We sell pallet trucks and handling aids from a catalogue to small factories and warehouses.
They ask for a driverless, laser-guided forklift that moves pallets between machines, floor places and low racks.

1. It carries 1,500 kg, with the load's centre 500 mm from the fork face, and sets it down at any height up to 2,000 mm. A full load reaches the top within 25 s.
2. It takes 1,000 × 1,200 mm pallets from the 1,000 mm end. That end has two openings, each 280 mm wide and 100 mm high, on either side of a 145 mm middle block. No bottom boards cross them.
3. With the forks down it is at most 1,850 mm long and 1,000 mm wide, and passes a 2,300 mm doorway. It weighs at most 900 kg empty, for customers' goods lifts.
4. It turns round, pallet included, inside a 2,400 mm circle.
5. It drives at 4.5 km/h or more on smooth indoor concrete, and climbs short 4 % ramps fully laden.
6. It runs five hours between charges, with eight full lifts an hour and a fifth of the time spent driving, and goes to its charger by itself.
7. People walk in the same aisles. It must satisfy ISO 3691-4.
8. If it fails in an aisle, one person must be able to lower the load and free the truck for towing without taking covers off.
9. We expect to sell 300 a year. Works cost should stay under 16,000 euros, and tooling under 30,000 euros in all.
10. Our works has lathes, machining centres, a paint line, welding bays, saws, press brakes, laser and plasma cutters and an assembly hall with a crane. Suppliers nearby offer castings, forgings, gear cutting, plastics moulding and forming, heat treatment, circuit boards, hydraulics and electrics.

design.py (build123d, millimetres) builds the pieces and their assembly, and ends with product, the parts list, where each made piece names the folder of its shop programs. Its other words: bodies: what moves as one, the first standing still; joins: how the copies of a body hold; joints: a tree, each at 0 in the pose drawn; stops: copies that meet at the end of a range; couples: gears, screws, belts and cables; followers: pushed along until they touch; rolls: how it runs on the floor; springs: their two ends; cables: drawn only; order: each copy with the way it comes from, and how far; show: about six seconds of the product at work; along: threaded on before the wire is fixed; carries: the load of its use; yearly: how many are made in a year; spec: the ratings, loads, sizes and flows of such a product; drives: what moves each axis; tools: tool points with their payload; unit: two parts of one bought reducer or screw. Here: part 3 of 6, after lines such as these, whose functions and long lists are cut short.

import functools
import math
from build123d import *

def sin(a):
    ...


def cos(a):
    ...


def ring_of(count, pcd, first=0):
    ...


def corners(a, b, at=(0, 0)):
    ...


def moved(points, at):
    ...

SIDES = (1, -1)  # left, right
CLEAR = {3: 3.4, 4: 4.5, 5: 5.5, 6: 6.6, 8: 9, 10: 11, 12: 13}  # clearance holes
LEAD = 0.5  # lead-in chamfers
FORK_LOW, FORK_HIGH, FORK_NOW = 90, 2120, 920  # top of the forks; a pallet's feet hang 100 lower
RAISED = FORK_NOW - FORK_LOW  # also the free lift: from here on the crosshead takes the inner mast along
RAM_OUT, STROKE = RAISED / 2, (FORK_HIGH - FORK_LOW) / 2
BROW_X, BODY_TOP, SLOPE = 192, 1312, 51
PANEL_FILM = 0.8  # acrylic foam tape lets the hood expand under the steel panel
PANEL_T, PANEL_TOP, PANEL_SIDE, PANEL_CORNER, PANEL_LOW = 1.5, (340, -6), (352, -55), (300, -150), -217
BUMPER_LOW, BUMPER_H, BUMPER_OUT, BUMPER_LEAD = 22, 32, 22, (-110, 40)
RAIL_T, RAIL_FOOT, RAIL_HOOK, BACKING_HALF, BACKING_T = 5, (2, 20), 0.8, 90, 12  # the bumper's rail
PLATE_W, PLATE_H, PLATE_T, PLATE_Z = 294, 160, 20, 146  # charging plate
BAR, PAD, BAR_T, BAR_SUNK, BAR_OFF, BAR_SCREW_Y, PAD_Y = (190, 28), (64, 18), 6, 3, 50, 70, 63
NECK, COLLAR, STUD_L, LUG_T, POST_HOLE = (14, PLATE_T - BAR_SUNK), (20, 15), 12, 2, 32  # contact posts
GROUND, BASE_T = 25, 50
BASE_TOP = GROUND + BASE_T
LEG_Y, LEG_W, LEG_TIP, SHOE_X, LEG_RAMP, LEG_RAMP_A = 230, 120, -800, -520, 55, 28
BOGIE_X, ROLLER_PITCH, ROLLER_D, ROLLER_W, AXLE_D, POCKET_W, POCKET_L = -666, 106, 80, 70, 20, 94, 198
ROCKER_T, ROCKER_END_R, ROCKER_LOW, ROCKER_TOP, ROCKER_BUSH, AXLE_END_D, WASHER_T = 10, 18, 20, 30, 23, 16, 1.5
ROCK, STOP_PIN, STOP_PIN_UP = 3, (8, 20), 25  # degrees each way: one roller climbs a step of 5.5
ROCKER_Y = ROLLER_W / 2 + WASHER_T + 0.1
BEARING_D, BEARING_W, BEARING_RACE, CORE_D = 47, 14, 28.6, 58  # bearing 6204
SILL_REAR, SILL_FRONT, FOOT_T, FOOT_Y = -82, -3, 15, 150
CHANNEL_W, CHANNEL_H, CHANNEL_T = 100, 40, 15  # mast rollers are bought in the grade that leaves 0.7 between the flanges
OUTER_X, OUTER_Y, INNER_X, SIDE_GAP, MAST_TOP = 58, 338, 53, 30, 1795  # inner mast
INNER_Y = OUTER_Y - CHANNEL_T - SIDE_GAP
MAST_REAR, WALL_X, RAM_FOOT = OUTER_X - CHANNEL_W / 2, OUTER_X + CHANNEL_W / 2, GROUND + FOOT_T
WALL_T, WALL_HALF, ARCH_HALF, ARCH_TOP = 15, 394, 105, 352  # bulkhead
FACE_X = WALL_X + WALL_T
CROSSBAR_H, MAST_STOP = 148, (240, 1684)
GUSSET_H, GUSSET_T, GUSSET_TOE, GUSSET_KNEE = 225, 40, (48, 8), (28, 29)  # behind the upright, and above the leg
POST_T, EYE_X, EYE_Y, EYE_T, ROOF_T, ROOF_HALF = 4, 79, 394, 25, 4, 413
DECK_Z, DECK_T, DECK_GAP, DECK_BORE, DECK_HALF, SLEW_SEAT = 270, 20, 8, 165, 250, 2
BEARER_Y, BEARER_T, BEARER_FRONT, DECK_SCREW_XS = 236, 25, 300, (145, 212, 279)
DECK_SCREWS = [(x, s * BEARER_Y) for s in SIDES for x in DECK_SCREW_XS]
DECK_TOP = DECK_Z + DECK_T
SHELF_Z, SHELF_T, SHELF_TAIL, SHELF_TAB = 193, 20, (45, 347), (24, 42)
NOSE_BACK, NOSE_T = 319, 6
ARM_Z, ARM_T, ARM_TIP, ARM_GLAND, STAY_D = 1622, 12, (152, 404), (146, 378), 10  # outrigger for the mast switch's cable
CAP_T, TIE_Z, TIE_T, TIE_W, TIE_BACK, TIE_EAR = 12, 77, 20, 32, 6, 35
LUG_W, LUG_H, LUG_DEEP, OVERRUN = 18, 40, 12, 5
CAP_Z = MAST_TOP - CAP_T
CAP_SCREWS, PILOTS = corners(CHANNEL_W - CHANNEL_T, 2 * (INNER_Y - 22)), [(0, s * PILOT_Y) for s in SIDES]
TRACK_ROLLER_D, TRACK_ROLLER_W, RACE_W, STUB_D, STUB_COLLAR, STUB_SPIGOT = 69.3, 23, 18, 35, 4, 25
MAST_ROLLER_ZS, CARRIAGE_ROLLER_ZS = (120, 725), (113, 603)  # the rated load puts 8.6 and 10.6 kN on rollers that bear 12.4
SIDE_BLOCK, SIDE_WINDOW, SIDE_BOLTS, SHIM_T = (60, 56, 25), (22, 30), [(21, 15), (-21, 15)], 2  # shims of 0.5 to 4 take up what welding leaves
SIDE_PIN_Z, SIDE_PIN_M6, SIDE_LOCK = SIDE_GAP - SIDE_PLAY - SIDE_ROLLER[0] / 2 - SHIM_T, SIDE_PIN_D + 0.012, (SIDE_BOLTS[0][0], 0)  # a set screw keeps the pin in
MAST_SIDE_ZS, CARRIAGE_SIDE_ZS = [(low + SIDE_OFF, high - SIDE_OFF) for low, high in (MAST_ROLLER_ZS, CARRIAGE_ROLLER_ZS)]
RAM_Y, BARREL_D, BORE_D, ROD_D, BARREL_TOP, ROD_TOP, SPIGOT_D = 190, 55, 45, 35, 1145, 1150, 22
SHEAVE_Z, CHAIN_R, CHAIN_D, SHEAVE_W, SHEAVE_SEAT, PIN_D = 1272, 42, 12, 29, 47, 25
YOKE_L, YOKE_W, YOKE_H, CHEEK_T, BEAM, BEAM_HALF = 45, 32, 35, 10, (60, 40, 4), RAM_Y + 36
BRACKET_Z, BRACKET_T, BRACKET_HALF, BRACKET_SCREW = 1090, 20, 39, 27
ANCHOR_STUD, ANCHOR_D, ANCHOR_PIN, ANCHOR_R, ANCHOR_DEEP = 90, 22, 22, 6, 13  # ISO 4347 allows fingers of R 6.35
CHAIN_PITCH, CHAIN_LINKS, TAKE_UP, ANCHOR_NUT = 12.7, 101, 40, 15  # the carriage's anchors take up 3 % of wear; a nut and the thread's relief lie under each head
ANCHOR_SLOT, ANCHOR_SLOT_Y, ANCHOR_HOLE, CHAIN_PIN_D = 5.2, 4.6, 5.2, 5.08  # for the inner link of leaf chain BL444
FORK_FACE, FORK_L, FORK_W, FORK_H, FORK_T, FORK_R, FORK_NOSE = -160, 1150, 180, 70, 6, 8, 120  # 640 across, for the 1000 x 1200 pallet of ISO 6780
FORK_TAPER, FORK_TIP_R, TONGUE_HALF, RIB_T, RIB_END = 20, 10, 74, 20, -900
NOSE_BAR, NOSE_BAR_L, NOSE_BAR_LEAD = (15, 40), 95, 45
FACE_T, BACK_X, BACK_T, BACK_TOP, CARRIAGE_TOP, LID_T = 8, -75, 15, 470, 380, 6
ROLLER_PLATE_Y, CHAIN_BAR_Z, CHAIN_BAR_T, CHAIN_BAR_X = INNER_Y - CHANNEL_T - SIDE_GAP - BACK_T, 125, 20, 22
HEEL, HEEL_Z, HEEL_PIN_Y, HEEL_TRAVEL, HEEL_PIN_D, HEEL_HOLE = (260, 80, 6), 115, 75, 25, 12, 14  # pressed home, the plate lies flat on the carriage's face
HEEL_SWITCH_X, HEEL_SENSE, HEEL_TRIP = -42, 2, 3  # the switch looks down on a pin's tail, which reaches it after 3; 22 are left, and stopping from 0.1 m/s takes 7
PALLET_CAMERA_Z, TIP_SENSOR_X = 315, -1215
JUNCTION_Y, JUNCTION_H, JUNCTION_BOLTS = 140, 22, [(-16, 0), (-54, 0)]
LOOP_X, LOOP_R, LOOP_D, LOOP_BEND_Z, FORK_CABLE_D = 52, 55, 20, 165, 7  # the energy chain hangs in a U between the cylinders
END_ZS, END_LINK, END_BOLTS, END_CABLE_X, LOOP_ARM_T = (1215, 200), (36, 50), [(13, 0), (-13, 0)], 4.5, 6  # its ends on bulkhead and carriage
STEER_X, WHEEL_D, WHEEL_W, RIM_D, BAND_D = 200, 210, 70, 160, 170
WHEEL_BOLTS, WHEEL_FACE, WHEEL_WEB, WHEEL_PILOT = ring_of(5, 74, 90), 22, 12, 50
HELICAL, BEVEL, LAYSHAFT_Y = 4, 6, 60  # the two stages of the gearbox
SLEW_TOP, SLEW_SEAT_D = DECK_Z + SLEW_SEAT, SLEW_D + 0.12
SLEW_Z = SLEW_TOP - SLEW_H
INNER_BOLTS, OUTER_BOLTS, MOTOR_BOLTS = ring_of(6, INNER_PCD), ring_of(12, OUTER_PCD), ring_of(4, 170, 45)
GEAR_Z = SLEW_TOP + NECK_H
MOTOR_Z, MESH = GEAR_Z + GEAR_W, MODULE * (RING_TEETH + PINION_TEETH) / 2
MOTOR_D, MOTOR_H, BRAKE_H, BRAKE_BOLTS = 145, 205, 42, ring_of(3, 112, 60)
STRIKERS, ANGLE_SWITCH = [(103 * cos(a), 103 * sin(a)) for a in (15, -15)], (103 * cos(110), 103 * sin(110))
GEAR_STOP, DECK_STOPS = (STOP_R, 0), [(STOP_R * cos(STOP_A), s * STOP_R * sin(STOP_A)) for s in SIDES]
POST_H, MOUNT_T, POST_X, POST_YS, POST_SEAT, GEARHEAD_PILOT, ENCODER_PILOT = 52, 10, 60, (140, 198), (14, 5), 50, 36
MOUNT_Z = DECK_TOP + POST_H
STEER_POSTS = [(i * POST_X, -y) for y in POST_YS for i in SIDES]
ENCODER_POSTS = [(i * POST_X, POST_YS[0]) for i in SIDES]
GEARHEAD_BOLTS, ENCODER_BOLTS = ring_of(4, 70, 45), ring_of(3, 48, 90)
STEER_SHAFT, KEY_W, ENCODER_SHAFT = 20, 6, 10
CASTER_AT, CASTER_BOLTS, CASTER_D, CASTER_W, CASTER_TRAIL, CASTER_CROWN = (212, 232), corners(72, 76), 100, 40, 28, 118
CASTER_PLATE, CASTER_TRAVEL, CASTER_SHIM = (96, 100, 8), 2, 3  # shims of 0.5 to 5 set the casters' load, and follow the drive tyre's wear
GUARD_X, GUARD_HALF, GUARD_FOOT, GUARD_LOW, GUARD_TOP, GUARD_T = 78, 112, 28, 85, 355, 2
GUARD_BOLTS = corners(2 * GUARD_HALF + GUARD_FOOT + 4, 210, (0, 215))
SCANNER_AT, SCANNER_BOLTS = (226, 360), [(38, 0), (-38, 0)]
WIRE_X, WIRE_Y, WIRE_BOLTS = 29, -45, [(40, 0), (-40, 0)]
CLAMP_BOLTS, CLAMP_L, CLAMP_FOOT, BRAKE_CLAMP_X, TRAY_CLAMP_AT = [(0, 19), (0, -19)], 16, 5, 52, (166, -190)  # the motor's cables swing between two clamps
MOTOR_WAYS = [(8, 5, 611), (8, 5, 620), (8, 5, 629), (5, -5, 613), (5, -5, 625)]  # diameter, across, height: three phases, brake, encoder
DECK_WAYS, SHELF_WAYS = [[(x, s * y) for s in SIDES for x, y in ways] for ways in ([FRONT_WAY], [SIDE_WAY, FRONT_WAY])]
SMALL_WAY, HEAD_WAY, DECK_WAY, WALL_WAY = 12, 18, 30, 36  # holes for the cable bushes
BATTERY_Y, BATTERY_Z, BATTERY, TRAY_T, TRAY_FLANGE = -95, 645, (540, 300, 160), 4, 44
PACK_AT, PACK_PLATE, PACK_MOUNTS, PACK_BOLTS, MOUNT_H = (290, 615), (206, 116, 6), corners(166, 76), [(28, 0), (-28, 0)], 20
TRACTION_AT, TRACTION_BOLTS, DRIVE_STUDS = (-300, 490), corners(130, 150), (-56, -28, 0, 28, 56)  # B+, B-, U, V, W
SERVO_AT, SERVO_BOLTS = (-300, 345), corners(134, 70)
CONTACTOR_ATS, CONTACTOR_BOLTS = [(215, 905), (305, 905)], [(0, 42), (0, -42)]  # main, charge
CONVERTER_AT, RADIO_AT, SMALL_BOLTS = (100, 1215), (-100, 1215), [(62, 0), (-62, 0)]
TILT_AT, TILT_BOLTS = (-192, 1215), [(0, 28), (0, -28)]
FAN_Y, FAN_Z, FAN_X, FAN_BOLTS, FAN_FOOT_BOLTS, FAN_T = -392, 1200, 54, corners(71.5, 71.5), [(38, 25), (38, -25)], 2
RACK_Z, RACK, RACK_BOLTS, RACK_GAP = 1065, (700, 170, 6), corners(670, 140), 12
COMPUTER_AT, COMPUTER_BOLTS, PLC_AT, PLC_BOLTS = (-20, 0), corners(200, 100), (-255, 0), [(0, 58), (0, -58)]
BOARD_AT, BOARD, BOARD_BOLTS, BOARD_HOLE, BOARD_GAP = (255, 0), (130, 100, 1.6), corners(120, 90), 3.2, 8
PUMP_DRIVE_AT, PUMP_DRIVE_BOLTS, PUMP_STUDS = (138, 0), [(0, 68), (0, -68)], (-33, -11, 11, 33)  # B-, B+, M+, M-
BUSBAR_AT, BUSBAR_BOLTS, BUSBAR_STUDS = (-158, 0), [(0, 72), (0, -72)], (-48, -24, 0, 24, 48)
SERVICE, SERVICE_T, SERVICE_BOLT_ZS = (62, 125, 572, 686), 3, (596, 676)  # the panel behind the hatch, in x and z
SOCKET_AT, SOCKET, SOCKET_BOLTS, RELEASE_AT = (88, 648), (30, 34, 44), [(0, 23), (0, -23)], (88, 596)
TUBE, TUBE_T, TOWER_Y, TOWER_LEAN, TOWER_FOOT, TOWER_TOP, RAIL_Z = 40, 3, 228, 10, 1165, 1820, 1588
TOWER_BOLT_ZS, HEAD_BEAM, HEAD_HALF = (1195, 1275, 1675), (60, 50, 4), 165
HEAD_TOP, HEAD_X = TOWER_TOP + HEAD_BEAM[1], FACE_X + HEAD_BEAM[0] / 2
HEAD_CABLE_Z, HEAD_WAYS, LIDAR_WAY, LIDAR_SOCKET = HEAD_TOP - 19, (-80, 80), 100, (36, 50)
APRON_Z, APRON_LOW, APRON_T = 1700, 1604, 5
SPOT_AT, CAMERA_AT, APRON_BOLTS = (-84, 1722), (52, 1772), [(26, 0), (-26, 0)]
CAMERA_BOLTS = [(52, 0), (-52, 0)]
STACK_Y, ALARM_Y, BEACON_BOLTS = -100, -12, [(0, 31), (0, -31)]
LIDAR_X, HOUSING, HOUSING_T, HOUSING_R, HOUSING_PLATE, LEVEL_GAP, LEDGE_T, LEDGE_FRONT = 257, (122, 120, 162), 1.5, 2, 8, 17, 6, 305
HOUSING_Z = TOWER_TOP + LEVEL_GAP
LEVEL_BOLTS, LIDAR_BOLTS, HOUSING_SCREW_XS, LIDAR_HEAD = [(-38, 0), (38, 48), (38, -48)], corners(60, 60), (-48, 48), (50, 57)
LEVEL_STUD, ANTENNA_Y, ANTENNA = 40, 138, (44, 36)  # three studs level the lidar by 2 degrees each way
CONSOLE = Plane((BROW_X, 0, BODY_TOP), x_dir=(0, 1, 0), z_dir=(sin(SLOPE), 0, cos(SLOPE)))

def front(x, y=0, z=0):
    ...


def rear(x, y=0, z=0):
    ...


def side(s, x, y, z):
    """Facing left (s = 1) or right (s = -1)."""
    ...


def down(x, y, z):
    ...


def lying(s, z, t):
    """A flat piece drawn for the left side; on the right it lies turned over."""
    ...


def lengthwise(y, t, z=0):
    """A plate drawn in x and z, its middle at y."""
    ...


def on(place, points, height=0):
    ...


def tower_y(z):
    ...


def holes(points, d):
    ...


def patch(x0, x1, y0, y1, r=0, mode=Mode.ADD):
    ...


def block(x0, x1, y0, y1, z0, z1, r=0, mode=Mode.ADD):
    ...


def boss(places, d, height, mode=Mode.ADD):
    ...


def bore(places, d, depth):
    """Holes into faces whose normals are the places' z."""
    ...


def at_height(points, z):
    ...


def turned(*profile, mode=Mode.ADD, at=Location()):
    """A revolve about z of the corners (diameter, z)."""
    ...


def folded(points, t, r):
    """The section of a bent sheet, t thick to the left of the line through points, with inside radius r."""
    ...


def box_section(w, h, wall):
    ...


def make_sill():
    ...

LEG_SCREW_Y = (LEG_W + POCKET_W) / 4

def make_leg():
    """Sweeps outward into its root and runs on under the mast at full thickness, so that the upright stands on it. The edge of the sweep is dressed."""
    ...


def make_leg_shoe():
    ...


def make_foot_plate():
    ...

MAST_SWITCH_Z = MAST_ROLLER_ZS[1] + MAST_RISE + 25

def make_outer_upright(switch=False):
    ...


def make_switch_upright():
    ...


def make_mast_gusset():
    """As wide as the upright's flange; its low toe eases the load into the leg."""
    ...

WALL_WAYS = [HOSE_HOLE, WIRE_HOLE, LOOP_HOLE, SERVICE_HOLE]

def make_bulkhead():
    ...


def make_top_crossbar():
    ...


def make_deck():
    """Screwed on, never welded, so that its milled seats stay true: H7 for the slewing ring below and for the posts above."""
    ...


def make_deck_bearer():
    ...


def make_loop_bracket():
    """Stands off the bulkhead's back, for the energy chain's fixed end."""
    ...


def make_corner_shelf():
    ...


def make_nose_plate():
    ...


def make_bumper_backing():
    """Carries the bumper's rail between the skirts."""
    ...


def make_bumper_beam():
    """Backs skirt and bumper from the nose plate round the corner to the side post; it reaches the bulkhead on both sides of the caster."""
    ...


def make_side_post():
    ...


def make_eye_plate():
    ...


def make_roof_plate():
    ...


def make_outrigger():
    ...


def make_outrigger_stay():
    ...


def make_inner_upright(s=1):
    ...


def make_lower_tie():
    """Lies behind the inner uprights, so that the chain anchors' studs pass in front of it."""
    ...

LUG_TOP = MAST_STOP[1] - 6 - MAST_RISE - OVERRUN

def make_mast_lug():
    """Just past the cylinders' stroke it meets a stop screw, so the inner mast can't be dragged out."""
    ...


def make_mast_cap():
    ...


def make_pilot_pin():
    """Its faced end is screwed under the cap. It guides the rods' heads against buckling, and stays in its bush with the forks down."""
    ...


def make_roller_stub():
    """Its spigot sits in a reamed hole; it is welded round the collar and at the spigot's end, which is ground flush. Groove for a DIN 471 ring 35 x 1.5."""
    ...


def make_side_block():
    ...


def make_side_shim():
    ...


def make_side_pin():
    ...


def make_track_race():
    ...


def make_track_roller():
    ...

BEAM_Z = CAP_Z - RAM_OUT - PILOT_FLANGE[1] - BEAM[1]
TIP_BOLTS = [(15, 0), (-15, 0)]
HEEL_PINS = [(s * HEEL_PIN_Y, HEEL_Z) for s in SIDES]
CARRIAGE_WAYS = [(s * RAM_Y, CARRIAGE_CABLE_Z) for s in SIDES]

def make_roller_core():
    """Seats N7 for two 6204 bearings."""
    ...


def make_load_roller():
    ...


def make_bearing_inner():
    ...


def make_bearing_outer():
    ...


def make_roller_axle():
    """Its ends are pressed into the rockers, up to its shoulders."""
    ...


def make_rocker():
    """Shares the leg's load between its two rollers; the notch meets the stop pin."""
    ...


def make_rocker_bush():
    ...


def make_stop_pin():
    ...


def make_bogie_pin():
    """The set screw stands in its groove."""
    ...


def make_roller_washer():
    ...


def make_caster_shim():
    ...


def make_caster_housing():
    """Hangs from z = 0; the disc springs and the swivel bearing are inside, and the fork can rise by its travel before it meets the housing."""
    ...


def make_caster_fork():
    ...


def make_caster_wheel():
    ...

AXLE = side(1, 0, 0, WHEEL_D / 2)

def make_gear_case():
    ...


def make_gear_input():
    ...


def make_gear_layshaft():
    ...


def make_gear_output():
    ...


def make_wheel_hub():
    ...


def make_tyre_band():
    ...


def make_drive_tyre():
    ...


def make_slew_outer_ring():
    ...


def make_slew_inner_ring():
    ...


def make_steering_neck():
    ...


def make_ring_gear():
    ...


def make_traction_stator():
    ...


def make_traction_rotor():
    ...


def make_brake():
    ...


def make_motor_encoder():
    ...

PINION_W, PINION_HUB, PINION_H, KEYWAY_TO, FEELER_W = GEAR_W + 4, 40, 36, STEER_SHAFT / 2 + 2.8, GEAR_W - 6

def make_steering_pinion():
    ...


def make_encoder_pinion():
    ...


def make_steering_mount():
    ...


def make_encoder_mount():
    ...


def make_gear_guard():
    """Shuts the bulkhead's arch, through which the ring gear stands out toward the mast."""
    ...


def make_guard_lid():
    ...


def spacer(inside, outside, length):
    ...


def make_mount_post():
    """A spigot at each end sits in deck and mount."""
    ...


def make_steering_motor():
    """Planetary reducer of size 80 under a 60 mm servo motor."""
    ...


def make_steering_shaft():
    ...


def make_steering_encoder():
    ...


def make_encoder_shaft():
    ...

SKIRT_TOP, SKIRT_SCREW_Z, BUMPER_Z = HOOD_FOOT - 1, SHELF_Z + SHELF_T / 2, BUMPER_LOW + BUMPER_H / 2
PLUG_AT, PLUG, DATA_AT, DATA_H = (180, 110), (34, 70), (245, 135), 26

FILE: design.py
PACK_TIES, PUMP_PILOT, TANK_SPIGOT, TANK_NECK = corners(92, 90), (60, 3), (96, 22), 102
TANK_BEAD = 0.8, 8, 13  # height, and from where to where below the block; the clip keeps it in the spigot's groove
PACK_OUT, PACK_BLOCK = 60, 35  # the pump's axis from its plate; half the block's height


def make_valve_block():
    """Pump, relief, check, proportional and hand lowering valve; G3/8 port toward -y. The motor sits in a pilot above, the tank on a spigot with an O-ring below."""
    with BuildPart() as p:
        block(-PACK_OUT, 56, -55, 55, -PACK_BLOCK, PACK_BLOCK)
        boss([front(56, -28, 0)], 36, 36)  # lowering valve's coil
        boss([front(56, 16, 0)], 20, 18)  # relief valve
        turned((0, 0), (18, 0), (18, 26), (8, 26), (8, 34), (28, 34), (28, 44), (0, 44), at=side(1, -28, 55, 0))  # hand lowering valve, its knob behind the hatch
        boss([side(-1, 10, -55, -10)], 22, 8)
        bore([rear(-PACK_OUT, y, 0) for y, _ in PACK_BOLTS], 10, 18)
        bore(at_height(PACK_TIES, PACK_BLOCK), 6, 16)
        bore([(0, 0, PACK_BLOCK)], PUMP_PILOT[0], PUMP_PILOT[1] + 1)
        (d, length), (bead, first, last) = TANK_SPIGOT, TANK_BEAD
        turned((0, 0), (d, 0), (d, first), (d - 2 * bead, first), (d - 2 * bead, last), (d, last), (d, length - 3), (d - 3, length), (0, length), at=down(0, 0, -PACK_BLOCK))
    return p.part


def make_pump_motor():
    with BuildPart() as p:
        turned((0, 0), (108, 0), (108, 12), (114, 12), (114, 150), (108, 150), (108, 172), (84, 185), (0, 185))
        boss([front(50, y, 160) for y in (-18, 18)], 12, 18)  # terminals
        block(-55, 55, -54, 54, 0, 8, 8)
        boss([down(0, 0, 0)], PUMP_PILOT[0] - 0.05, PUMP_PILOT[1])
        bore(at_height(PACK_TIES, 8), CLEAR[6], 8)
    return p.part


def make_oil_tank():
    with BuildPart() as p:
        block(-75, 75, -80, 80, -275, -30, 25)
        boss([front(73, 0, -52)], 30, 12)  # filler and breather
        boss([(0, 0, -30)], TANK_NECK, 30)
        block(-72, 72, -77, 77, -272, -33, 22, Mode.SUBTRACT)
        d, (bead, first, last) = TANK_SPIGOT[0], TANK_BEAD
        turned((0, 0), (d, 0), (d, first), (d - 2 * bead, first + 2), (d - 2 * bead, last), (d, last), (d, 33), (0, 33), mode=Mode.SUBTRACT, at=down(0, 0, 0))
    return p.part


def make_tank_clamp():
    with BuildPart() as p:
        boss([(0, 0)], TANK_NECK + 2, 12)
        block(TANK_NECK / 2 - 2, TANK_NECK / 2 + 11, -12, 12, 0, 12, 2)  # worm
        boss([(0, 0)], TANK_NECK, 12, Mode.SUBTRACT)
    return p.part


def unit_case(base, body, bolts, screw):
    """An electrical unit: a base with its holes, and a case on it."""
    with BuildSketch() as s:
        RectangleRounded(*base[:2], 4)
        holes(bolts, CLEAR[screw])
    extrude(s.sketch, base[2])
    block(-body[0] / 2, body[0] / 2, -body[1] / 2, body[1] / 2, base[2], body[2], 4)


def fins(w, h, z, height, pitch=10):
    with Locations((0, 0, z + height / 2)), GridLocations(pitch, 1, int(w / pitch), 1):
        Box(2.5, h, height)


def make_traction_drive():
    with BuildPart() as p:
        unit_case((150, 170, 6), (150, 128, 56), TRACTION_BOLTS, 6)
        boss([(y, 40, 56) for y in DRIVE_STUDS], 16, 12)
        block(-30, 30, -50, -26, 56, 70, 3)
    return p.part


def make_servo_drive():
    with BuildPart() as p:
        unit_case((150, 86, 3), (120, 86, 36), SERVO_BOLTS, 5)
        for y in (-40, 0, 40):
            block(y - 14, y + 14, -8, 8, 36, 46)
    return p.part


def make_pump_drive():
    with BuildPart() as p:
        unit_case((90, 150, 3), (90, 120, 44), PUMP_DRIVE_BOLTS, 5)
        boss([(y, -42, 44) for y in PUMP_STUDS], 14, 12)
        block(-30, 30, 26, 46, 44, 56, 3)
    return p.part


def make_busbar():
    with BuildPart() as p:
        unit_case((30, 158, 3), (30, 126, 22), BUSBAR_BOLTS, 5)
        boss([(0, z, 22) for z in BUSBAR_STUDS], 14, 12)
    return p.part


def make_contactor():
    with BuildPart() as p:
        unit_case((54, 100, 3), (54, 66, 52), CONTACTOR_BOLTS, 5)
        boss([(0, z, 52) for z in (18, -18)], 14, 12)
    return p.part


def make_fuse_holder():
    with BuildPart() as p:
        unit_case((28, 100, 3), (28, 70, 26), CONTACTOR_BOLTS, 5)
        boss([(0, z, 26) for z in (24, -24)], 14, 10)
    return p.part


def make_converter():
    with BuildPart() as p:
        unit_case((138, 74, 3), (108, 74, 26), SMALL_BOLTS, 5)
        fins(100, 74, 26, 8)
    return p.part


def make_radio():
    with BuildPart() as p:
        unit_case((138, 70, 3), (108, 70, 28), SMALL_BOLTS, 5)
    return p.part


def make_tilt_sensor():
    with BuildPart() as p:
        unit_case((36, 70, 3), (36, 42, 24), TILT_BOLTS, 5)
        boss([(0, 0, 24)], 12, 8)  # socket
    return p.part


def make_computer():
    with BuildPart() as p:
        unit_case((214, 120, 3), (184, 120, 48), COMPUTER_BOLTS, 5)
        fins(176, 120, 48, 10, 8)
        for y in (-60, -20, 0, 20, 60):
            block(y - 9, y + 9, 60, 64, 16, 32)
    return p.part


def make_safety_plc():
    with BuildPart() as p:
        unit_case((104, 130, 3), (104, 100, 66), PLC_BOLTS, 5)
        for z in (-38, 38):
            block(-46, 46, z - 6, z + 6, 66, 78)
    return p.part


RACK_UNIT_BOLTS = [*moved(COMPUTER_BOLTS, COMPUTER_AT), *moved(PLC_BOLTS, PLC_AT), *moved(PUMP_DRIVE_BOLTS, PUMP_DRIVE_AT), *moved(BUSBAR_BOLTS, BUSBAR_AT)]


def make_rack_plate():
    with BuildPart() as p:
        with BuildSketch():
            RectangleRounded(*RACK[:2], 6)
            holes(RACK_BOLTS, CLEAR[6])
            holes(RACK_UNIT_BOLTS, 5)
            holes(moved(BOARD_BOLTS, BOARD_AT), 3)
        extrude(amount=RACK[2])
    return p.part


def make_rack_spacer():
    return spacer(CLEAR[6], 14, RACK_GAP)


def make_board_spacer():
    with BuildPart() as p:
        with BuildSketch():
            RegularPolygon(2.75, 6, major_radius=False)
        extrude(amount=BOARD_GAP)
        boss([(0, 0, -5)], 3, 5)
        bore([(0, 0, BOARD_GAP)], 3, 6)
    return p.part


def make_stop_board():
    with BuildPart() as p:
        with BuildSketch():
            Rectangle(*BOARD[:2])
            holes(BOARD_BOLTS, BOARD_HOLE)
        extrude(amount=BOARD[2])
    return p.part


FAN_LINE = [(0, 48), (0, 0), (FAN_X + 46, 0)]


def make_fan_bracket():
    with BuildPart() as p:
        extrude(folded(FAN_LINE, FAN_T, FAN_T), 44, both=True)
        bore([rear(0, y, z) for y, z in FAN_FOOT_BOLTS], CLEAR[5], FAN_T)
        bore([side(-1, FAN_X, 0, 0)], 76, FAN_T)
        bore(on(side(-1, FAN_X, 0, 0), FAN_BOLTS), CLEAR[4], FAN_T)
    return p.part


def make_fan():
    with BuildPart() as p:
        with BuildSketch():
            RectangleRounded(80, 80, 4)
            holes([(0, 0)], 76)
            holes(FAN_BOLTS, 4)
            Circle(16)
            with PolarLocations(26, 7):
                Rectangle(26, 3, rotation=20)
        extrude(amount=25)
    return p.part


def make_scanner():
    """Hangs from z = 0, its window level with the skirt's slot."""
    with BuildPart() as p:
        unit_case((88, 20, 3), (60, 60, 22), SCANNER_BOLTS, 5)
        block(-30, 30, -30, 30, 0, 3, 4)
        turned((0, 22), (58, 22), (50, 58), (44, 62), (0, 62))
    return p.part


def make_wire_encoder():
    with BuildPart() as p:
        unit_case((94, 46, 4), (62, 46, 50), WIRE_BOLTS, 5)
        boss([side(1, 0, 23, WIRE_X - SILL_FRONT)], 12, 10)
    return p.part


def proximity_switch(d, length):
    with BuildPart() as p:
        turned((0, 0), (d - 1, 0), (d, LEAD), (d, length - 8), (d - 2, length - 8), (d - 2, length), (0, length))
    return p.part


def make_tip_sensor():
    with BuildPart() as p:
        block(-16, 16, -22, 22, 0, 18, 3)
        boss([(0, y) for y, _ in TIP_BOLTS], 4, 10, Mode.SUBTRACT)
    return p.part


def make_fork_junction():
    """The fork cable's M12 plug screws on at the origin."""
    with BuildPart() as p:
        block(-62, 10, -15, 15, 0, JUNCTION_H, 3)
        boss([(0, 0, JUNCTION_H)], 15, 14)
        bore(at_height(JUNCTION_BOLTS, JUNCTION_H), CLEAR[4], JUNCTION_H)
    return p.part


def make_end_link():
    """The energy chain's end, which grips both cables; it lies on z = 0, and they run along y."""
    w, length = END_LINK
    with BuildPart() as p:
        block(-w / 2, w / 2, -length / 2, length / 2, 0, LOOP_D, 2)
        bore([side(1, k * END_CABLE_X, length / 2, LOOP_D / 2) for k in SIDES], FORK_CABLE_D - 0.3, length)
        bore(at_height(END_BOLTS, LOOP_D), CLEAR[4], LOOP_D)
    return p.part


def cable_clamp(ways):
    """Stands on z = 0; the cables (diameter, y, z) run along x."""
    with BuildPart() as p:
        with BuildSketch():
            RectangleRounded(CLAMP_L, 2 * CLAMP_BOLTS[0][1] + 12, 3)
            holes(CLAMP_BOLTS, CLEAR[4])
        extrude(amount=CLAMP_FOOT)
        block(-CLAMP_L / 2, CLAMP_L / 2, -13, 13, CLAMP_FOOT, max(z for _, _, z in ways) + 7)
        for d, y, z in ways:
            bore([front(CLAMP_L / 2, y, z)], d - 0.3, CLAMP_L)
    return p.part


def make_motor_clamp():
    return cable_clamp([(d, y, z - MOTOR_Z - MOTOR_H - BRAKE_H) for d, y, z in MOTOR_WAYS])


def make_cable_clamp():
    return cable_clamp([(d, y, BATTERY_Z - TRAY_T - z) for d, y, z in MOTOR_WAYS])


def make_pallet_camera():
    with BuildPart() as p:
        unit_case((118, 40, 3), (88, 40, 30), CAMERA_BOLTS, 4)
        boss([(y, 0, -5) for y in (-24, 0, 24)], 16, 5)
    return p.part


# ---------------------------------------------------------------- sensor tower and head

def tower_line(s):
    """A leg's own frame: z along it, from where its axis meets the head beam."""
    return Plane((FACE_X + TUBE / 2, s * tower_y(TOWER_TOP), TOWER_TOP), x_dir=(1, 0, 0), z_dir=(0, -s * sin(TOWER_LEAN), cos(TOWER_LEAN))).location


TOWER_L = round((TOWER_TOP - TOWER_FOOT) / cos(TOWER_LEAN))


def make_tower_leg(s=1):
    stations = [(z - TOWER_TOP) / cos(TOWER_LEAN) for z in TOWER_BOLT_ZS]
    with BuildPart() as p:
        extrude(Pos(0, 0, -TOWER_L) * box_section(TUBE, TUBE, TUBE_T), TOWER_L + TUBE)
        split(bisect_by=Plane((0, 0, 0), z_dir=(0, s * sin(TOWER_LEAN), cos(TOWER_LEAN))), keep=Keep.BOTTOM)
        bore([front(TUBE / 2, 0, z) for z in stations], 15, TUBE_T)
        bore([rear(-TUBE / 2, 0, z) for z in stations], CLEAR[8], TUBE_T)
    return p.part


RAIL_HALF = tower_y(RAIL_Z) - TUBE / 2 / cos(TOWER_LEAN)


def make_tower_rail():
    with BuildPart() as p:
        extrude(box_section(TUBE, TUBE, TUBE_T), RAIL_HALF + TUBE, both=True)
        for s in SIDES:
            split(bisect_by=Plane((0, 0, s * RAIL_HALF), z_dir=(0, sin(TOWER_LEAN), s * cos(TOWER_LEAN))), keep=Keep.BOTTOM)
    return p.part


def make_head_beam():
    """Along z, which is -y on the truck; y is up."""
    top = HEAD_BEAM[1] / 2
    with BuildPart() as p:
        extrude(box_section(*HEAD_BEAM), HEAD_HALF, both=True)
        bore([side(-1, TUBE / 2 - HEAD_BEAM[0] / 2, -top, s * tower_y(TOWER_TOP)) for s in SIDES], 22, HEAD_BEAM[2])
        bore([side(1, 0, top, -y) for y in (STACK_Y, ALARM_Y)], 16, HEAD_BEAM[2])
        bore([side(1, 0, top, -ANTENNA_Y)], 12, HEAD_BEAM[2])
        bore([side(1, 0, top, -y - b) for y in (STACK_Y, ALARM_Y) for _, b in BEACON_BOLTS], 4, HEAD_BEAM[2])
        bore([front(HEAD_BEAM[0] / 2, HEAD_CABLE_Z - HEAD_TOP + top, -y) for y in HEAD_WAYS] + [side(1, 0, top, -LIDAR_WAY)], HEAD_WAY, HEAD_BEAM[2])
    return p.part


def make_tube_cap():
    w, h, t = HEAD_BEAM
    with BuildPart() as p:
        block(-w / 2, w / 2, -h / 2, h / 2, 0, 4, 2 * t)
        block(t - w / 2, w / 2 - t, t - h / 2, h / 2 - t, -6, 0, t)
    return p.part

def make_tower_apron():
    with BuildPart() as p:
        with BuildSketch():
            Polygon(*[(s * (tower_y(z) + 8), z) for s, z in ((-1, APRON_Z), (1, APRON_Z), (1, TOWER_TOP - LEDGE_T), (-1, TOWER_TOP - LEDGE_T))], align=None)
            Polygon(*[(s * (tower_y(z) - 12), z) for s, z in ((-1, APRON_LOW), (1, APRON_LOW), (1, APRON_Z), (-1, APRON_Z))], align=None)  # narrower beside the tower's screws
            holes(moved(APRON_BOLTS, SPOT_AT), 5)
            holes(moved(CAMERA_BOLTS, CAMERA_AT), 4)
        extrude(amount=APRON_T)
    return p.part


def make_head_ledge():
    with BuildPart() as p:
        with BuildSketch():
            patch(FACE_X + TUBE - 18 - LIDAR_X, LEDGE_FRONT - LIDAR_X + 3, -HOUSING[1] / 2, HOUSING[1] / 2, 5)
            holes(LEVEL_BOLTS, CLEAR[6])
        extrude(amount=LEDGE_T)
    return p.part


def make_level_stud():
    with BuildPart() as p:
        boss([down(0, 0, 0)], 6, LEVEL_STUD)
    return p.part


def make_antenna():
    d, h = ANTENNA
    with BuildPart() as p:
        turned((0, -10), (12, -10), (12, 0), (d, 0), (d - 4, h - 6), (d - 14, h), (0, h))
    return p.part


def housing_plate():
    with BuildSketch() as s:
        RectangleRounded(*HOUSING[:2], 4)
    extrude(s.sketch, HOUSING_PLATE)
    bore([side(k, x, k * HOUSING[1] / 2, HOUSING_PLATE / 2) for x in HOUSING_SCREW_XS for k in SIDES], 4, 10)


def make_head_base():
    with BuildPart() as p:
        housing_plate()
        bore(at_height(LEVEL_BOLTS, HOUSING_PLATE), 6, HOUSING_PLATE)
        bore(at_height(LIDAR_BOLTS, HOUSING_PLATE), CLEAR[5], HOUSING_PLATE)
    return p.part


def make_head_lid():
    with BuildPart() as p:
        housing_plate()
        bore([(0, 0, HOUSING_PLATE)], LIDAR_HEAD[0] + 4, HOUSING_PLATE)
    return p.part


COVER_LINE = [(x, k * HOUSING[1] / 2) for x, k in ((-HOUSING[0] / 2, 1), (HOUSING[0] / 2, 1), (HOUSING[0] / 2, -1), (-HOUSING[0] / 2, -1))]
COVER_SCREWS = [(k, x, z) for k in SIDES for x in HOUSING_SCREW_XS for z in (HOUSING_PLATE / 2, HOUSING[2] - HOUSING_PLATE / 2)]


def make_head_cover():
    with BuildPart() as p:
        extrude(Pos(0, 0, -2) * folded(COVER_LINE, HOUSING_T, HOUSING_R), HOUSING[2] + 4)
        with BuildSketch(Plane.YZ.offset(HOUSING[0] / 2)):
            with Locations((0, HOUSING[2] - 55)), GridLocations(36, 19, 2, 5):
                SlotOverall(26, 5, rotation=30)
        extrude(amount=HOUSING_T, mode=Mode.SUBTRACT)
        bore([side(k, x, k * (HOUSING[1] / 2 + HOUSING_T), z) for k, x, z in COVER_SCREWS], CLEAR[4], HOUSING_T)
    return p.part


LIDAR_H = HOUSING[2] - 2 * HOUSING_PLATE - 2


def make_lidar_body():
    with BuildPart() as p:
        block(-52, 50, -52, 52, 0, LIDAR_H, 8)
        boss([rear(-52, *LIDAR_SOCKET)], 16, 8)  # M12 socket, above the head beam and beside the alarm
        boss(LIDAR_BOLTS, 5, 10, Mode.SUBTRACT)
    return p.part


def make_lidar_head():
    d, h = LIDAR_HEAD[0], LIDAR_HEAD[1] + HOUSING_PLATE + 2
    with BuildPart() as p:
        turned((0, 0), (d, 0), (d, h - 4), (d - 8, h), (0, h))
    return p.part


def make_stack_foot():
    with BuildPart() as p:
        turned((0, 0), (76, 0), (76, 4), (50, 12), (50, 42), (42, 42), (42, 34), (0, 34))
        boss(at_height(BEACON_BOLTS, 4), 9, 10, Mode.SUBTRACT)
        boss(BEACON_BOLTS, CLEAR[4], 4, Mode.SUBTRACT)
    return p.part


def make_stack_lens():
    with BuildPart() as p:
        turned((0, -6), (42, -6), (42, 0), (52, 0), (52, 36), (44, 41), (0, 41))
    return p.part


def make_alarm_foot():
    with BuildPart() as p:
        with BuildSketch():
            SlotOverall(76, 44, rotation=90)
            holes(BEACON_BOLTS, CLEAR[4])
        extrude(amount=4)
        boss([(0, 0)], 48, 40)
    return p.part


def make_alarm_dome():
    with BuildPart() as p:
        turned((0, 0), (50, 0), (50, 2), (66, 6), (66, 58), (56, 68), (0, 70))
    return p.part


SPOT_LAMP, SPOT_SIZE = Pos(0, 56, 30) * Rot(18, 0, 0), (76, 58)


def make_spot_case():
    """On its stirrup, aimed at the floor ahead."""
    w, h = SPOT_SIZE
    with BuildPart() as p:
        with BuildSketch():
            RectangleRounded(w + 8, 36, 4)
            holes(APRON_BOLTS, CLEAR[5])
        extrude(amount=3)
        block(-14, 14, 8, 40, 3, 20)
        with BuildSketch(Plane(SPOT_LAMP)):
            RectangleRounded(w, h, 18)
        extrude(amount=18, both=True)
    return p.part


def make_spot_lens():
    with BuildPart() as p:
        with BuildSketch():
            RectangleRounded(SPOT_SIZE[0] - 6, SPOT_SIZE[1] - 6, 16)
        extrude(amount=6)
        fillet(p.edges().group_by(Axis.Z)[-1], 4)
    return p.part


def make_front_camera():
    with BuildPart() as p:
        unit_case((118, 34, 3), (88, 34, 26), CAMERA_BOLTS, 4)
        boss([(y, 0, 26) for y in (-24, 0, 24)], 16, 3)
    return p.part


# ---------------------------------------------------------------- standard parts

KEY_AF = {3: 2.5, 4: 3, 5: 4, 6: 5, 8: 6, 10: 8, 12: 10}


def socket(af, top, depth):
    with BuildSketch(Plane.XY.offset(top)) as s:
        RegularPolygon(af / 2, 6, major_radius=False)
    extrude(s.sketch, -depth, mode=Mode.SUBTRACT)


def shank(d, length):
    return [(0, -length), (0.85 * d, -length), (d, 0.075 * d - length)]


@functools.cache
def cap_screw(d, length):
    head = {3: 5.5, 4: 7, 5: 8.5, 6: 10, 8: 13, 10: 16, 12: 18}[d]
    with BuildPart() as p:
        turned(*shank(d, length), (d, 0), (head, 0), (head, 0.9 * d), (head - 0.2 * d, d), (0, d))
        socket(KEY_AF[d], d, 0.55 * d)
    return p.part


@functools.cache
def button_screw(d, length):
    head, high = {4: 7.6, 5: 9.5, 6: 10.5, 8: 14}[d], 0.55 * d
    with BuildPart() as p:
        turned(*shank(d, length), (d, 0), (head, 0), (head, 0.15 * high), (0.85 * head, 0.55 * high), (0.5 * head, high), (0, high))
        socket({4: 2.5, 5: 3, 6: 4, 8: 5}[d], high, 0.3 * d)
    return p.part


@functools.cache
def sunk_screw(d, length):
    with BuildPart() as p:
        turned(*shank(d, length), (d, -0.62 * d), (2.24 * d, 0), (0, 0))
        socket({4: 2.5, 5: 3, 6: 4, 8: 5, 10: 6}[d], 0, 0.44 * d)
    return p.part


@functools.cache
def set_screw(d, length):
    with BuildPart() as p:
        turned(*shank(d, length), (d, 0), (0, 0))
        socket(d / 2, 0, 0.39 * length)
    return p.part


NUT = {4: (7, 3.2), 6: (10, 5.2), 8: (13, 6.8), 12: (18, 10.8)}


@functools.cache
def nut(d, thin=False):
    with BuildPart() as p:
        with BuildSketch():
            RegularPolygon(NUT[d][0] / 2, 6, major_radius=False)
            holes([(0, 0)], d)
        extrude(amount=d / 2 if thin else NUT[d][1])
    return p.part


def washer(inside, outside, t):
    with BuildPart() as p:
        turned((inside, 0), (outside, 0), (outside, t), (inside, t))
    return p.part


@functools.cache
def circlip(groove, outside, t):
    with BuildPart() as p:
        with BuildSketch():
            Circle(outside / 2)
            holes([(0, 0)], groove)
            patch(0, outside, -1.5, 1.5, mode=Mode.SUBTRACT)
        extrude(amount=t)
    return p.part


CHAIN_PIN_GRIP = ANCHOR_D + 0.5


def make_chain_pin():
    """Groove for a DIN 6799 clip 4."""
    d, groove = CHAIN_PIN_D, CHAIN_PIN_GRIP
    with BuildPart() as p:
        turned((0, -1.5), (8, -1.5), (8, 0), (d, 0), (d, groove), (4, groove), (4, groove + 0.75), (d, groove + 0.75), (d, groove + 2), (d - 1, groove + 2.5), (0, groove + 2.5))
    return p.part


def make_eye_bolt():
    with BuildPart() as p:
        turned(*shank(16, 27), (16, 0), (35, 0), (33, 6), (22, 10), (0, 10))
        with Locations(Pos(0, 0, 32) * Rot(90, 0, 0)):
            Torus(24.5, 7)
    return p.part


@functools.cache
def cable_bush(hole, wall):
    """Slit, with a barb that snaps out behind the wall."""
    bore_d, body, barb = hole - 3, hole - 0.3, -wall - 0.2
    with BuildPart() as p:
        turned((bore_d, barb - 2.5), (hole - 1.5, barb - 2.5), (hole + 1.2, barb), (body, barb), (body, 0), (hole + 4, 0), (hole + 4, 1.5), (hole - 1, 1.5), (bore_d, LEAD))
        block(-1, 1, -hole, hole, barb - 3, -0.5, mode=Mode.SUBTRACT)
    return p.part


def make_gland():
    with BuildPart() as p:
        turned((6.5, -8), (12, -8), (12, 0), (17, 0), (17, 3.5), (12, 3.5), (12, 5.5), (16.8, 5.5), (16.8, 16), (12, 22), (6.5, 22))
    return p.part


# ---------------------------------------------------------------- where things stand

RAM, LIFT, STEER = Pos(0, 0, RAM_OUT), Pos(0, 0, RAISED), Pos(STEER_X, 0, 0)
BOGIES = [side(-1, BOGIE_X, s * LEG_Y, ROLLER_D / 2) for s in SIDES]
ROCKERS = [b * Pos(0, 0, z) for b in BOGIES for z in (-ROCKER_Y - ROCKER_T, ROCKER_Y)]
ROLLERS = [side(1, BOGIE_X + k * ROLLER_PITCH / 2, s * LEG_Y, ROLLER_D / 2) for s in SIDES for k in SIDES]
ROLLER_ENDS = [r * turn for r in ROLLERS for turn in (Pos(), Rot(180, 0, 0))]
STUBS = [*[side(s, OUTER_X, s * INNER_Y, z) for s in SIDES for z in MAST_ROLLER_ZS],
         *[LIFT * side(s, INNER_X, s * (ROLLER_PLATE_Y + BACK_T), z) for s in SIDES for z in CARRIAGE_ROLLER_ZS]]
SIDE_SEATS = [*[side(s, OUTER_X, s * INNER_Y, z) for s in SIDES for z in MAST_SIDE_ZS],
              *[LIFT * side(s, INNER_X, s * (ROLLER_PLATE_Y + BACK_T), z) for s in SIDES for z in CARRIAGE_SIDE_ZS]]
SIDE_AXES = [b * front(0, 0, SHIM_T + SIDE_PIN_Z) for b in SIDE_SEATS]
FORKS = [LIFT * front(FORK_FACE, s * LEG_Y, FORK_LOW) for s in SIDES]
NOSE_BARS = [[f * Pos(s * (TONGUE_HALF + NOSE_BAR[0] / 2 / cos(FORK_TAPER)), -NOSE_BAR[1] / 2, FORK_NOSE - FORK_L) * Rot(0, s * FORK_TAPER, 0) for f in FORKS] for s in SIDES]
LOOP_ENDS = [side(-1, LOOP_X, LOOP_D / 2, END_ZS[0]), LIFT * side(-1, LOOP_X, LOOP_D / 2 - 2 * LOOP_R, END_ZS[1])]
CYLINDERS = [Pos(INNER_X, s * RAM_Y, RAM_FOOT) * Rot(0, 0, 90 - s * 90) for s in SIDES]
SHEAVES = [RAM * side(-s, INNER_X, s * RAM_Y, SHEAVE_Z) for s in SIDES]  # z points inward
PIN_START = -YOKE_W / 2 - CHEEK_T
ANCHOR_SEATS = [*[Pos(INNER_X + CHAIN_R, s * RAM_Y, BRACKET_Z + BRACKET_T) for s in SIDES], *[LIFT * Pos(INNER_X - CHAIN_R, s * RAM_Y, CHAIN_BAR_Z + CHAIN_BAR_T) for s in SIDES]]
MOVING_OUT = ANCHOR_NUT + TAKE_UP  # how far the heads stand above their seats: the fixed ones are set once, to suit an odd count of links
FIXED_OUT = 2 * (SHEAVE_Z - ANCHOR_PIN) + math.pi * CHAIN_R - CHAIN_LINKS * CHAIN_PITCH - (CHAIN_BAR_Z + CHAIN_BAR_T + MOVING_OUT) - (BRACKET_Z + BRACKET_T)
ANCHORS = [seat * Pos(0, 0, out) for seat, out in zip(ANCHOR_SEATS, (FIXED_OUT, FIXED_OUT, MOVING_OUT, MOVING_OUT))]
PILOT_BUSHES = on(RAM * Pos(INNER_X, 0), PILOTS, BEAM_Z + BEAM[1])
CASTERS = [Pos(CASTER_AT[0], s * CASTER_AT[1]) for s in SIDES]
SCANNERS = [down(SCANNER_AT[0], s * SCANNER_AT[1], SHELF_Z) for s in SIDES]
HEEL_AT = LIFT * rear(FORK_FACE - HEEL_TRAVEL, 0, HEEL_Z)
HEEL_GUIDES = [LIFT * front(FORK_FACE - HEEL_TRAVEL, y, z) for y, z in HEEL_PINS]
HEEL_SWITCH = LIFT * Pos(HEEL_SWITCH_X, -HEEL_PIN_Y, HEEL_Z + HEEL_PIN_D / 2 + HEEL_SENSE)
PINION, ENCODER, IN_MESH = STEER * Pos(0, -MESH), STEER * Pos(0, MESH), Rot(0, 0, 90)
MOUNT_TOP = MOUNT_Z + MOUNT_T
BRAKE = STEER * Pos(0, 0, MOTOR_Z + MOTOR_H)
CHARGER = front(NOSE_BACK + NOSE_T, 0, PLATE_Z)
CHARGE_LUGS, SIGNAL_LUGS = [[rear(NOSE_BACK + NOSE_T - COLLAR[1], s * y, PLATE_Z + s * z) * Rot(0, 0, turn) for s, turn in zip(SIDES, turns)]
                            for y, z, turns in ((BAR_SCREW_Y, BAR_OFF, (135, 0)), (PAD_Y, 0, (180, 0)))]
MOTOR_CLAMP, TRAY_CLAMP = BRAKE * Pos(BRAKE_CLAMP_X, 0, BRAKE_H), down(*TRAY_CLAMP_AT, BATTERY_Z - TRAY_T) * Rot(0, 0, 90)
PACK = Pos(FACE_X + MOUNT_H + PACK_PLATE[2] + PACK_OUT, *PACK_AT)
RACK_FACE = front(FACE_X + RACK_GAP + RACK[2], 0, RACK_Z)
FAN = Pos(FACE_X, FAN_Y, FAN_Z)
DASH = CONSOLE.location * Pos(0, 0, PANEL_FILM + PANEL_T)
APRON = front(FACE_X + TUBE + APRON_T)
HEAD = Pos(LIDAR_X, 0, HOUSING_Z)
BEACONS = [Pos(HEAD_X, y, HEAD_TOP) for y in (STACK_Y, ALARM_Y)]
PALLET_CAMERA = LIFT * front(FORK_FACE + FACE_T, 0, PALLET_CAMERA_Z)
JUNCTIONS = [LIFT * Pos(INNER_X - CHAIN_R, s * JUNCTION_Y, CHAIN_BAR_Z + CHAIN_BAR_T) for s in SIDES]
WIRE_ENCODER = front(SILL_FRONT, WIRE_Y, GROUND + BASE_T / 2)
SERVICE_SOCKET, RELEASE = [side(1, x, WALL_HALF + SERVICE_T, z) for x, z in (SOCKET_AT, RELEASE_AT)]
DATA_PLUG = Pos(FACE_X + DATA_AT[1], BATTERY_Y + DATA_AT[0], BATTERY_Z + BATTERY[1])


def wall(at):
    return front(FACE_X, *at)


def under(place, points, depth):
    """Places that face the other way, so far below this one."""
    return [place * down(x, y, -depth) for x, y in points]


def at_each(places, piece):
    return [place * piece for place in places]


if __name__ == "__main__":
    assembly = Compound(children=[
        # chassis
        front(WALL_X) * make_bulkhead(),  # Bulkhead-1
        Pos(OUTER_X, OUTER_Y, BASE_TOP) * Rot(0, 0, 180) * make_switch_upright(),  # Left upright-1
        Pos(OUTER_X, -OUTER_Y, BASE_TOP) * make_outer_upright(),  # Right upright-1
        *at_each([Pos(INNER_X, s * RAM_Y) * lying(s, GROUND, FOOT_T) for s in SIDES], make_foot_plate()),  # Foot plate
        Pos(0, 0, GROUND) * make_sill(),  # Sill-1
        *at_each([lying(s, GROUND, BASE_T) for s in SIDES], make_leg()),  # Leg
        *at_each([Pos(0, s * LEG_Y, GROUND) for s in SIDES], make_leg_shoe()),  # Leg shoe
        *at_each([Pos(MAST_REAR, 0) * lengthwise(s * (OUTER_Y - GUSSET_T / 2), GUSSET_T, BASE_TOP) for s in SIDES], make_mast_gusset()),  # Mast gusset
        front(WALL_X) * make_top_crossbar(),  # Top crossbar-1
        Pos(0, 0, DECK_Z) * make_deck(),  # Deck-1
        *at_each([lengthwise(s * BEARER_Y, BEARER_T, SHELF_Z + SHELF_T) for s in SIDES], make_deck_bearer()),  # Deck bearer
        *at_each(on(Pos(), DECK_SCREWS, DECK_TOP), cap_screw(10, 40)),  # Deck screw
        lengthwise((LOOP_D + LOOP_ARM_T) / 2, LOOP_ARM_T, END_ZS[0]) * make_loop_bracket(),  # Loop bracket-1
        *at_each([lying(s, SHELF_Z, SHELF_T) for s in SIDES], make_corner_shelf()),  # Corner shelf
        front(NOSE_BACK, 0, PLATE_Z) * make_nose_plate(),  # Nose plate-1
        Pos(0, 0, BUMPER_Z - BACKING_T / 2) * make_bumper_backing(),  # Bumper backing-1
        *at_each([lying(s, BUMPER_Z - BACKING_T / 2, BACKING_T) for s in SIDES], make_bumper_beam()),  # Bumper beam
        *at_each([lying(s, GROUND, BODY_TOP - GROUND) for s in SIDES], make_side_post()),  # Side post
        *at_each([lying(s, BODY_TOP - EYE_T, EYE_T) for s in SIDES], make_eye_plate()),  # Eye plate
        Pos(0, 0, BODY_TOP - ROOF_T) * make_roof_plate(),  # Roof plate-1
        Pos(0, 0, ARM_Z) * make_outrigger(),  # Outrigger-1
        Pos(*ARM_TIP, BODY_TOP) * make_outrigger_stay(),  # Outrigger stay-1
        down(*ARM_GLAND, ARM_Z) * make_gland(),  # Cable gland-1
        Pos(*ARM_GLAND, BODY_TOP) * cable_bush(SMALL_WAY, ROOF_T),  # Roof bush-1
        rear(NOSE_BACK, *BUMPER_LEAD) * cable_bush(SMALL_WAY, NOSE_T),  # Nose bush-1
        *at_each([front(FACE_X + HEAD_BEAM[0], y, HEAD_CABLE_Z) for y in HEAD_WAYS] + [Pos(HEAD_X, LIDAR_WAY, HEAD_TOP)], cable_bush(HEAD_WAY, HEAD_BEAM[2])),  # Head bush
        *at_each(on(Pos(), DECK_WAYS, DECK_TOP) + on(Pos(), SHELF_WAYS, SHELF_Z + SHELF_T), cable_bush(DECK_WAY, DECK_T)),  # Deck bush
        *at_each(on(wall((0, 0)), WALL_WAYS) + on(LIFT * rear(BACK_X), CARRIAGE_WAYS), cable_bush(WALL_WAY, WALL_T)),  # Wall bush
        *at_each([Pos(EYE_X, s * EYE_Y, BODY_TOP) * Rot(0, 0, 20) for s in SIDES], make_eye_bolt()),  # Eye bolt
        # load rollers and casters
        *at_each([r * Pos(0, 0, -ROLLER_W / 2) for r in ROLLERS], make_load_roller()),  # Load roller
        *at_each([r * Pos(0, 0, -ROLLER_W / 2) for r in ROLLERS], make_roller_core()),  # Roller core
        *at_each([r * Pos(0, 0, ROLLER_W / 2 - BEARING_W) for r in ROLLER_ENDS], make_bearing_outer()),  # Roller bearing outer ring
        *at_each([r * Pos(0, 0, ROLLER_W / 2 - BEARING_W) for r in ROLLER_ENDS], make_bearing_inner()),  # Roller bearing inner ring
        *at_each([r * Pos(0, 0, ROLLER_W / 2) for r in ROLLER_ENDS], make_roller_washer()),  # Roller washer
        *at_each(ROLLERS, make_roller_axle()),  # Roller axle
        *at_each(ROCKERS, make_rocker()),  # Rocker
        *at_each(ROCKERS, make_rocker_bush()),  # Rocker bush
        *at_each([b * down(0, 0, LEG_W / 2) for b in BOGIES], make_bogie_pin()),  # Bogie pin
        *at_each([b * down(0, STOP_PIN_UP, LEG_W / 2) for b in BOGIES], make_stop_pin()),  # Stop pin
        *at_each([Pos(BOGIE_X, s * LEG_Y + LEG_SCREW_Y, ROLLER_D / 2 + 8.5 + 16) for s in SIDES], set_screw(6, 16)),  # Axle set screw
        *at_each([c * Pos(0, 0, SHELF_Z - CASTER_SHIM) for c in CASTERS], make_caster_shim()),  # Caster shim
        *at_each([c * Pos(0, 0, SHELF_Z - CASTER_SHIM) for c in CASTERS], make_caster_housing()),  # Caster housing
        *at_each(CASTERS, make_caster_fork()),  # Caster fork
        *at_each([c * side(1, -CASTER_TRAIL, -CASTER_W / 2, CASTER_D / 2) for c in CASTERS], make_caster_wheel()),  # Caster wheel
        *at_each([b for c in CASTERS for b in under(c, CASTER_BOLTS, CASTER_PLATE[2] + CASTER_SHIM - SHELF_Z)], cap_screw(8, 25)),  # Caster screw
        # drive unit
        STEER * Pos(0, 0, SLEW_Z) * make_slew_outer_ring(),  # Slewing outer ring-1
        STEER * Pos(0, 0, SLEW_Z) * make_slew_inner_ring(),  # Slewing inner ring-1
        *at_each(under(STEER, OUTER_BOLTS, -SLEW_Z - 9), cap_screw(8, 30)),  # Slewing screw
        STEER * make_gear_case(),  # Gear case-1
        STEER * make_gear_input(),  # Gear input-1
        STEER * Pos(0, LAYSHAFT_Y) * make_gear_layshaft(),  # Gear layshaft-1
        STEER * AXLE * make_gear_output(),  # Gear output-1
        STEER * AXLE * make_wheel_hub(),  # Wheel hub-1
        STEER * AXLE * make_tyre_band(),  # Tyre band-1
        STEER * AXLE * make_drive_tyre(),  # Drive tyre-1
        *at_each(under(STEER * AXLE, WHEEL_BOLTS, WHEEL_WEB - WHEEL_FACE), cap_screw(10, 25)),  # Wheel screw
        STEER * Pos(0, 0, SLEW_TOP) * make_steering_neck(),  # Steering neck-1
        STEER * Pos(0, 0, GEAR_Z) * make_ring_gear(),  # Ring gear-1
        *at_each(on(STEER, INNER_BOLTS, MOTOR_Z), cap_screw(8, 90)),  # Neck screw
        *at_each(on(STEER, STRIKERS, MOTOR_Z), cap_screw(6, 12)),  # Striker screw
        *at_each(under(STEER, [GEAR_STOP], -GEAR_Z) + on(STEER, DECK_STOPS, DECK_TOP), cap_screw(12, 16)),  # Steering stop screw
        STEER * Pos(0, 0, MOTOR_Z) * make_traction_stator(),  # Traction stator-1
        STEER * Pos(0, 0, MOTOR_Z) * make_traction_rotor(),  # Traction rotor-1
        *at_each(on(STEER, MOTOR_BOLTS, MOTOR_Z + 14), cap_screw(8, 30)),  # Motor screw
        BRAKE * make_brake(),  # Brake-1
        *at_each(on(BRAKE, BRAKE_BOLTS, BRAKE_H), cap_screw(6, 50)),  # Brake screw
        BRAKE * Pos(0, 0, BRAKE_H) * make_motor_encoder(),  # Motor encoder-1
        *at_each(on(BRAKE, ring_of(2, 68), BRAKE_H + 2), cap_screw(4, 10)),  # Motor encoder screw
        MOTOR_CLAMP * make_motor_clamp(),  # Motor clamp-1
        *at_each(on(MOTOR_CLAMP, CLAMP_BOLTS, CLAMP_FOOT), cap_screw(4, 12)),  # Motor clamp screw
        *at_each(on(STEER, STEER_POSTS + ENCODER_POSTS, DECK_TOP), make_mount_post()),  # Mount post
        STEER * Pos(0, 0, MOUNT_Z) * make_steering_mount(),  # Steering mount-1
        STEER * Pos(0, 0, MOUNT_Z) * make_encoder_mount(),  # Encoder mount-1
        *at_each(on(STEER, STEER_POSTS + ENCODER_POSTS, MOUNT_TOP), cap_screw(8, 80)),  # Mount screw
        PINION * Pos(0, 0, MOUNT_TOP) * make_steering_motor(),  # Steering motor-1
        PINION * IN_MESH * Pos(0, 0, MOUNT_TOP) * make_steering_shaft(),  # Steering shaft-1
        *at_each(under(PINION, GEARHEAD_BOLTS, -MOUNT_Z), cap_screw(6, 20)),  # Steering motor screw
        PINION * IN_MESH * Pos(0, 0, GEAR_Z - 1) * make_steering_pinion(),  # Steering pinion-1
        PINION * IN_MESH * front(STEER_SHAFT / 2 + 2.5 + 8, 0, GEAR_Z - 7 + PINION_H) * set_screw(6, 8),  # Pinion set screw-1
        ENCODER * Pos(0, 0, MOUNT_TOP) * make_steering_encoder(),  # Steering encoder-1
        ENCODER * IN_MESH * Pos(0, 0, MOUNT_TOP) * make_encoder_shaft(),  # Encoder shaft-1
        *at_each(under(ENCODER, ENCODER_BOLTS, -MOUNT_Z), cap_screw(4, 16)),  # Encoder screw
        ENCODER * IN_MESH * Pos(0, 0, GEAR_Z + 5) * make_encoder_pinion(),  # Encoder pinion-1
        ENCODER * IN_MESH * front(4.5 + 10, 0, GEAR_Z - 7 + PINION_H) * set_screw(4, 10),  # Encoder set screw-1
        *at_each([STEER * Pos(ANGLE_SWITCH[0], s * ANGLE_SWITCH[1], MOTOR_Z + 7) for s in SIDES], proximity_switch(8, 42)),  # Angle switch
        *at_each([STEER * Pos(ANGLE_SWITCH[0], s * ANGLE_SWITCH[1], MOUNT_TOP) for s in SIDES], nut(8, thin=True)),  # Angle switch nut
        Pos() * make_gear_guard(),  # Gear guard-1
        Pos(0, 0, GUARD_TOP) * make_guard_lid(),  # Guard lid-1
        *at_each(under(front(WALL_X), GUARD_BOLTS, GUARD_T), button_screw(5, 10)),  # Guard screw
        # inner mast, cylinders and crosshead
        Pos(INNER_X, INNER_Y, BASE_TOP) * Rot(0, 0, 180) * make_inner_upright(1),  # Left inner upright-1
        Pos(INNER_X, -INNER_Y, BASE_TOP) * make_inner_upright(-1),  # Right inner upright-1
        Pos(INNER_X - CHANNEL_W / 2, 0, TIE_Z) * make_lower_tie(),  # Lower tie-1
        *at_each([side(-s, INNER_X + (CHANNEL_W - LUG_DEEP) / 2, s * (INNER_Y - CHANNEL_H), LUG_TOP - LUG_H / 2) for s in SIDES], make_mast_lug()),  # Mast lug
        *at_each(on(Pos(INNER_X, 0), PILOTS, CAP_Z), make_pilot_pin()),  # Pilot pin
        *at_each(on(Pos(INNER_X, 0), PILOTS, MAST_TOP), sunk_screw(10, 30)),  # Pilot screw
        Pos(INNER_X, 0, CAP_Z) * make_mast_cap(),  # Mast cap-1

        *at_each(on(Pos(INNER_X, 0), CAP_SCREWS, MAST_TOP), sunk_screw(8, 30)),  # Cap screw
        *at_each([wall((s * MAST_STOP[0], MAST_STOP[1])) for s in SIDES], cap_screw(12, 30)),  # Mast stop screw
        side(1, OUTER_X, OUTER_Y - CHANNEL_T - 1.5, MAST_SWITCH_Z) * proximity_switch(12, 42),  # Mast switch-1
        side(1, OUTER_X, OUTER_Y, MAST_SWITCH_Z) * nut(12, thin=True),  # Switch nut-1
        *at_each(STUBS, make_roller_stub()),  # Roller stub
        *at_each([b * Pos(0, 0, STUB_COLLAR) for b in STUBS], make_track_race()),  # Track roller race
        *at_each([b * Pos(0, 0, STUB_COLLAR) for b in STUBS], make_track_roller()),  # Track roller
        *at_each([b * Pos(0, 0, STUB_COLLAR + RACE_W) for b in STUBS], circlip(33, 41, 1.5)),  # Stub circlip
        *at_each(SIDE_SEATS, make_side_shim()),  # Side shim
        *at_each([b * Pos(0, 0, SHIM_T) for b in SIDE_SEATS], make_side_block()),  # Side block
        *at_each(SIDE_AXES, make_side_pin()),  # Side pin
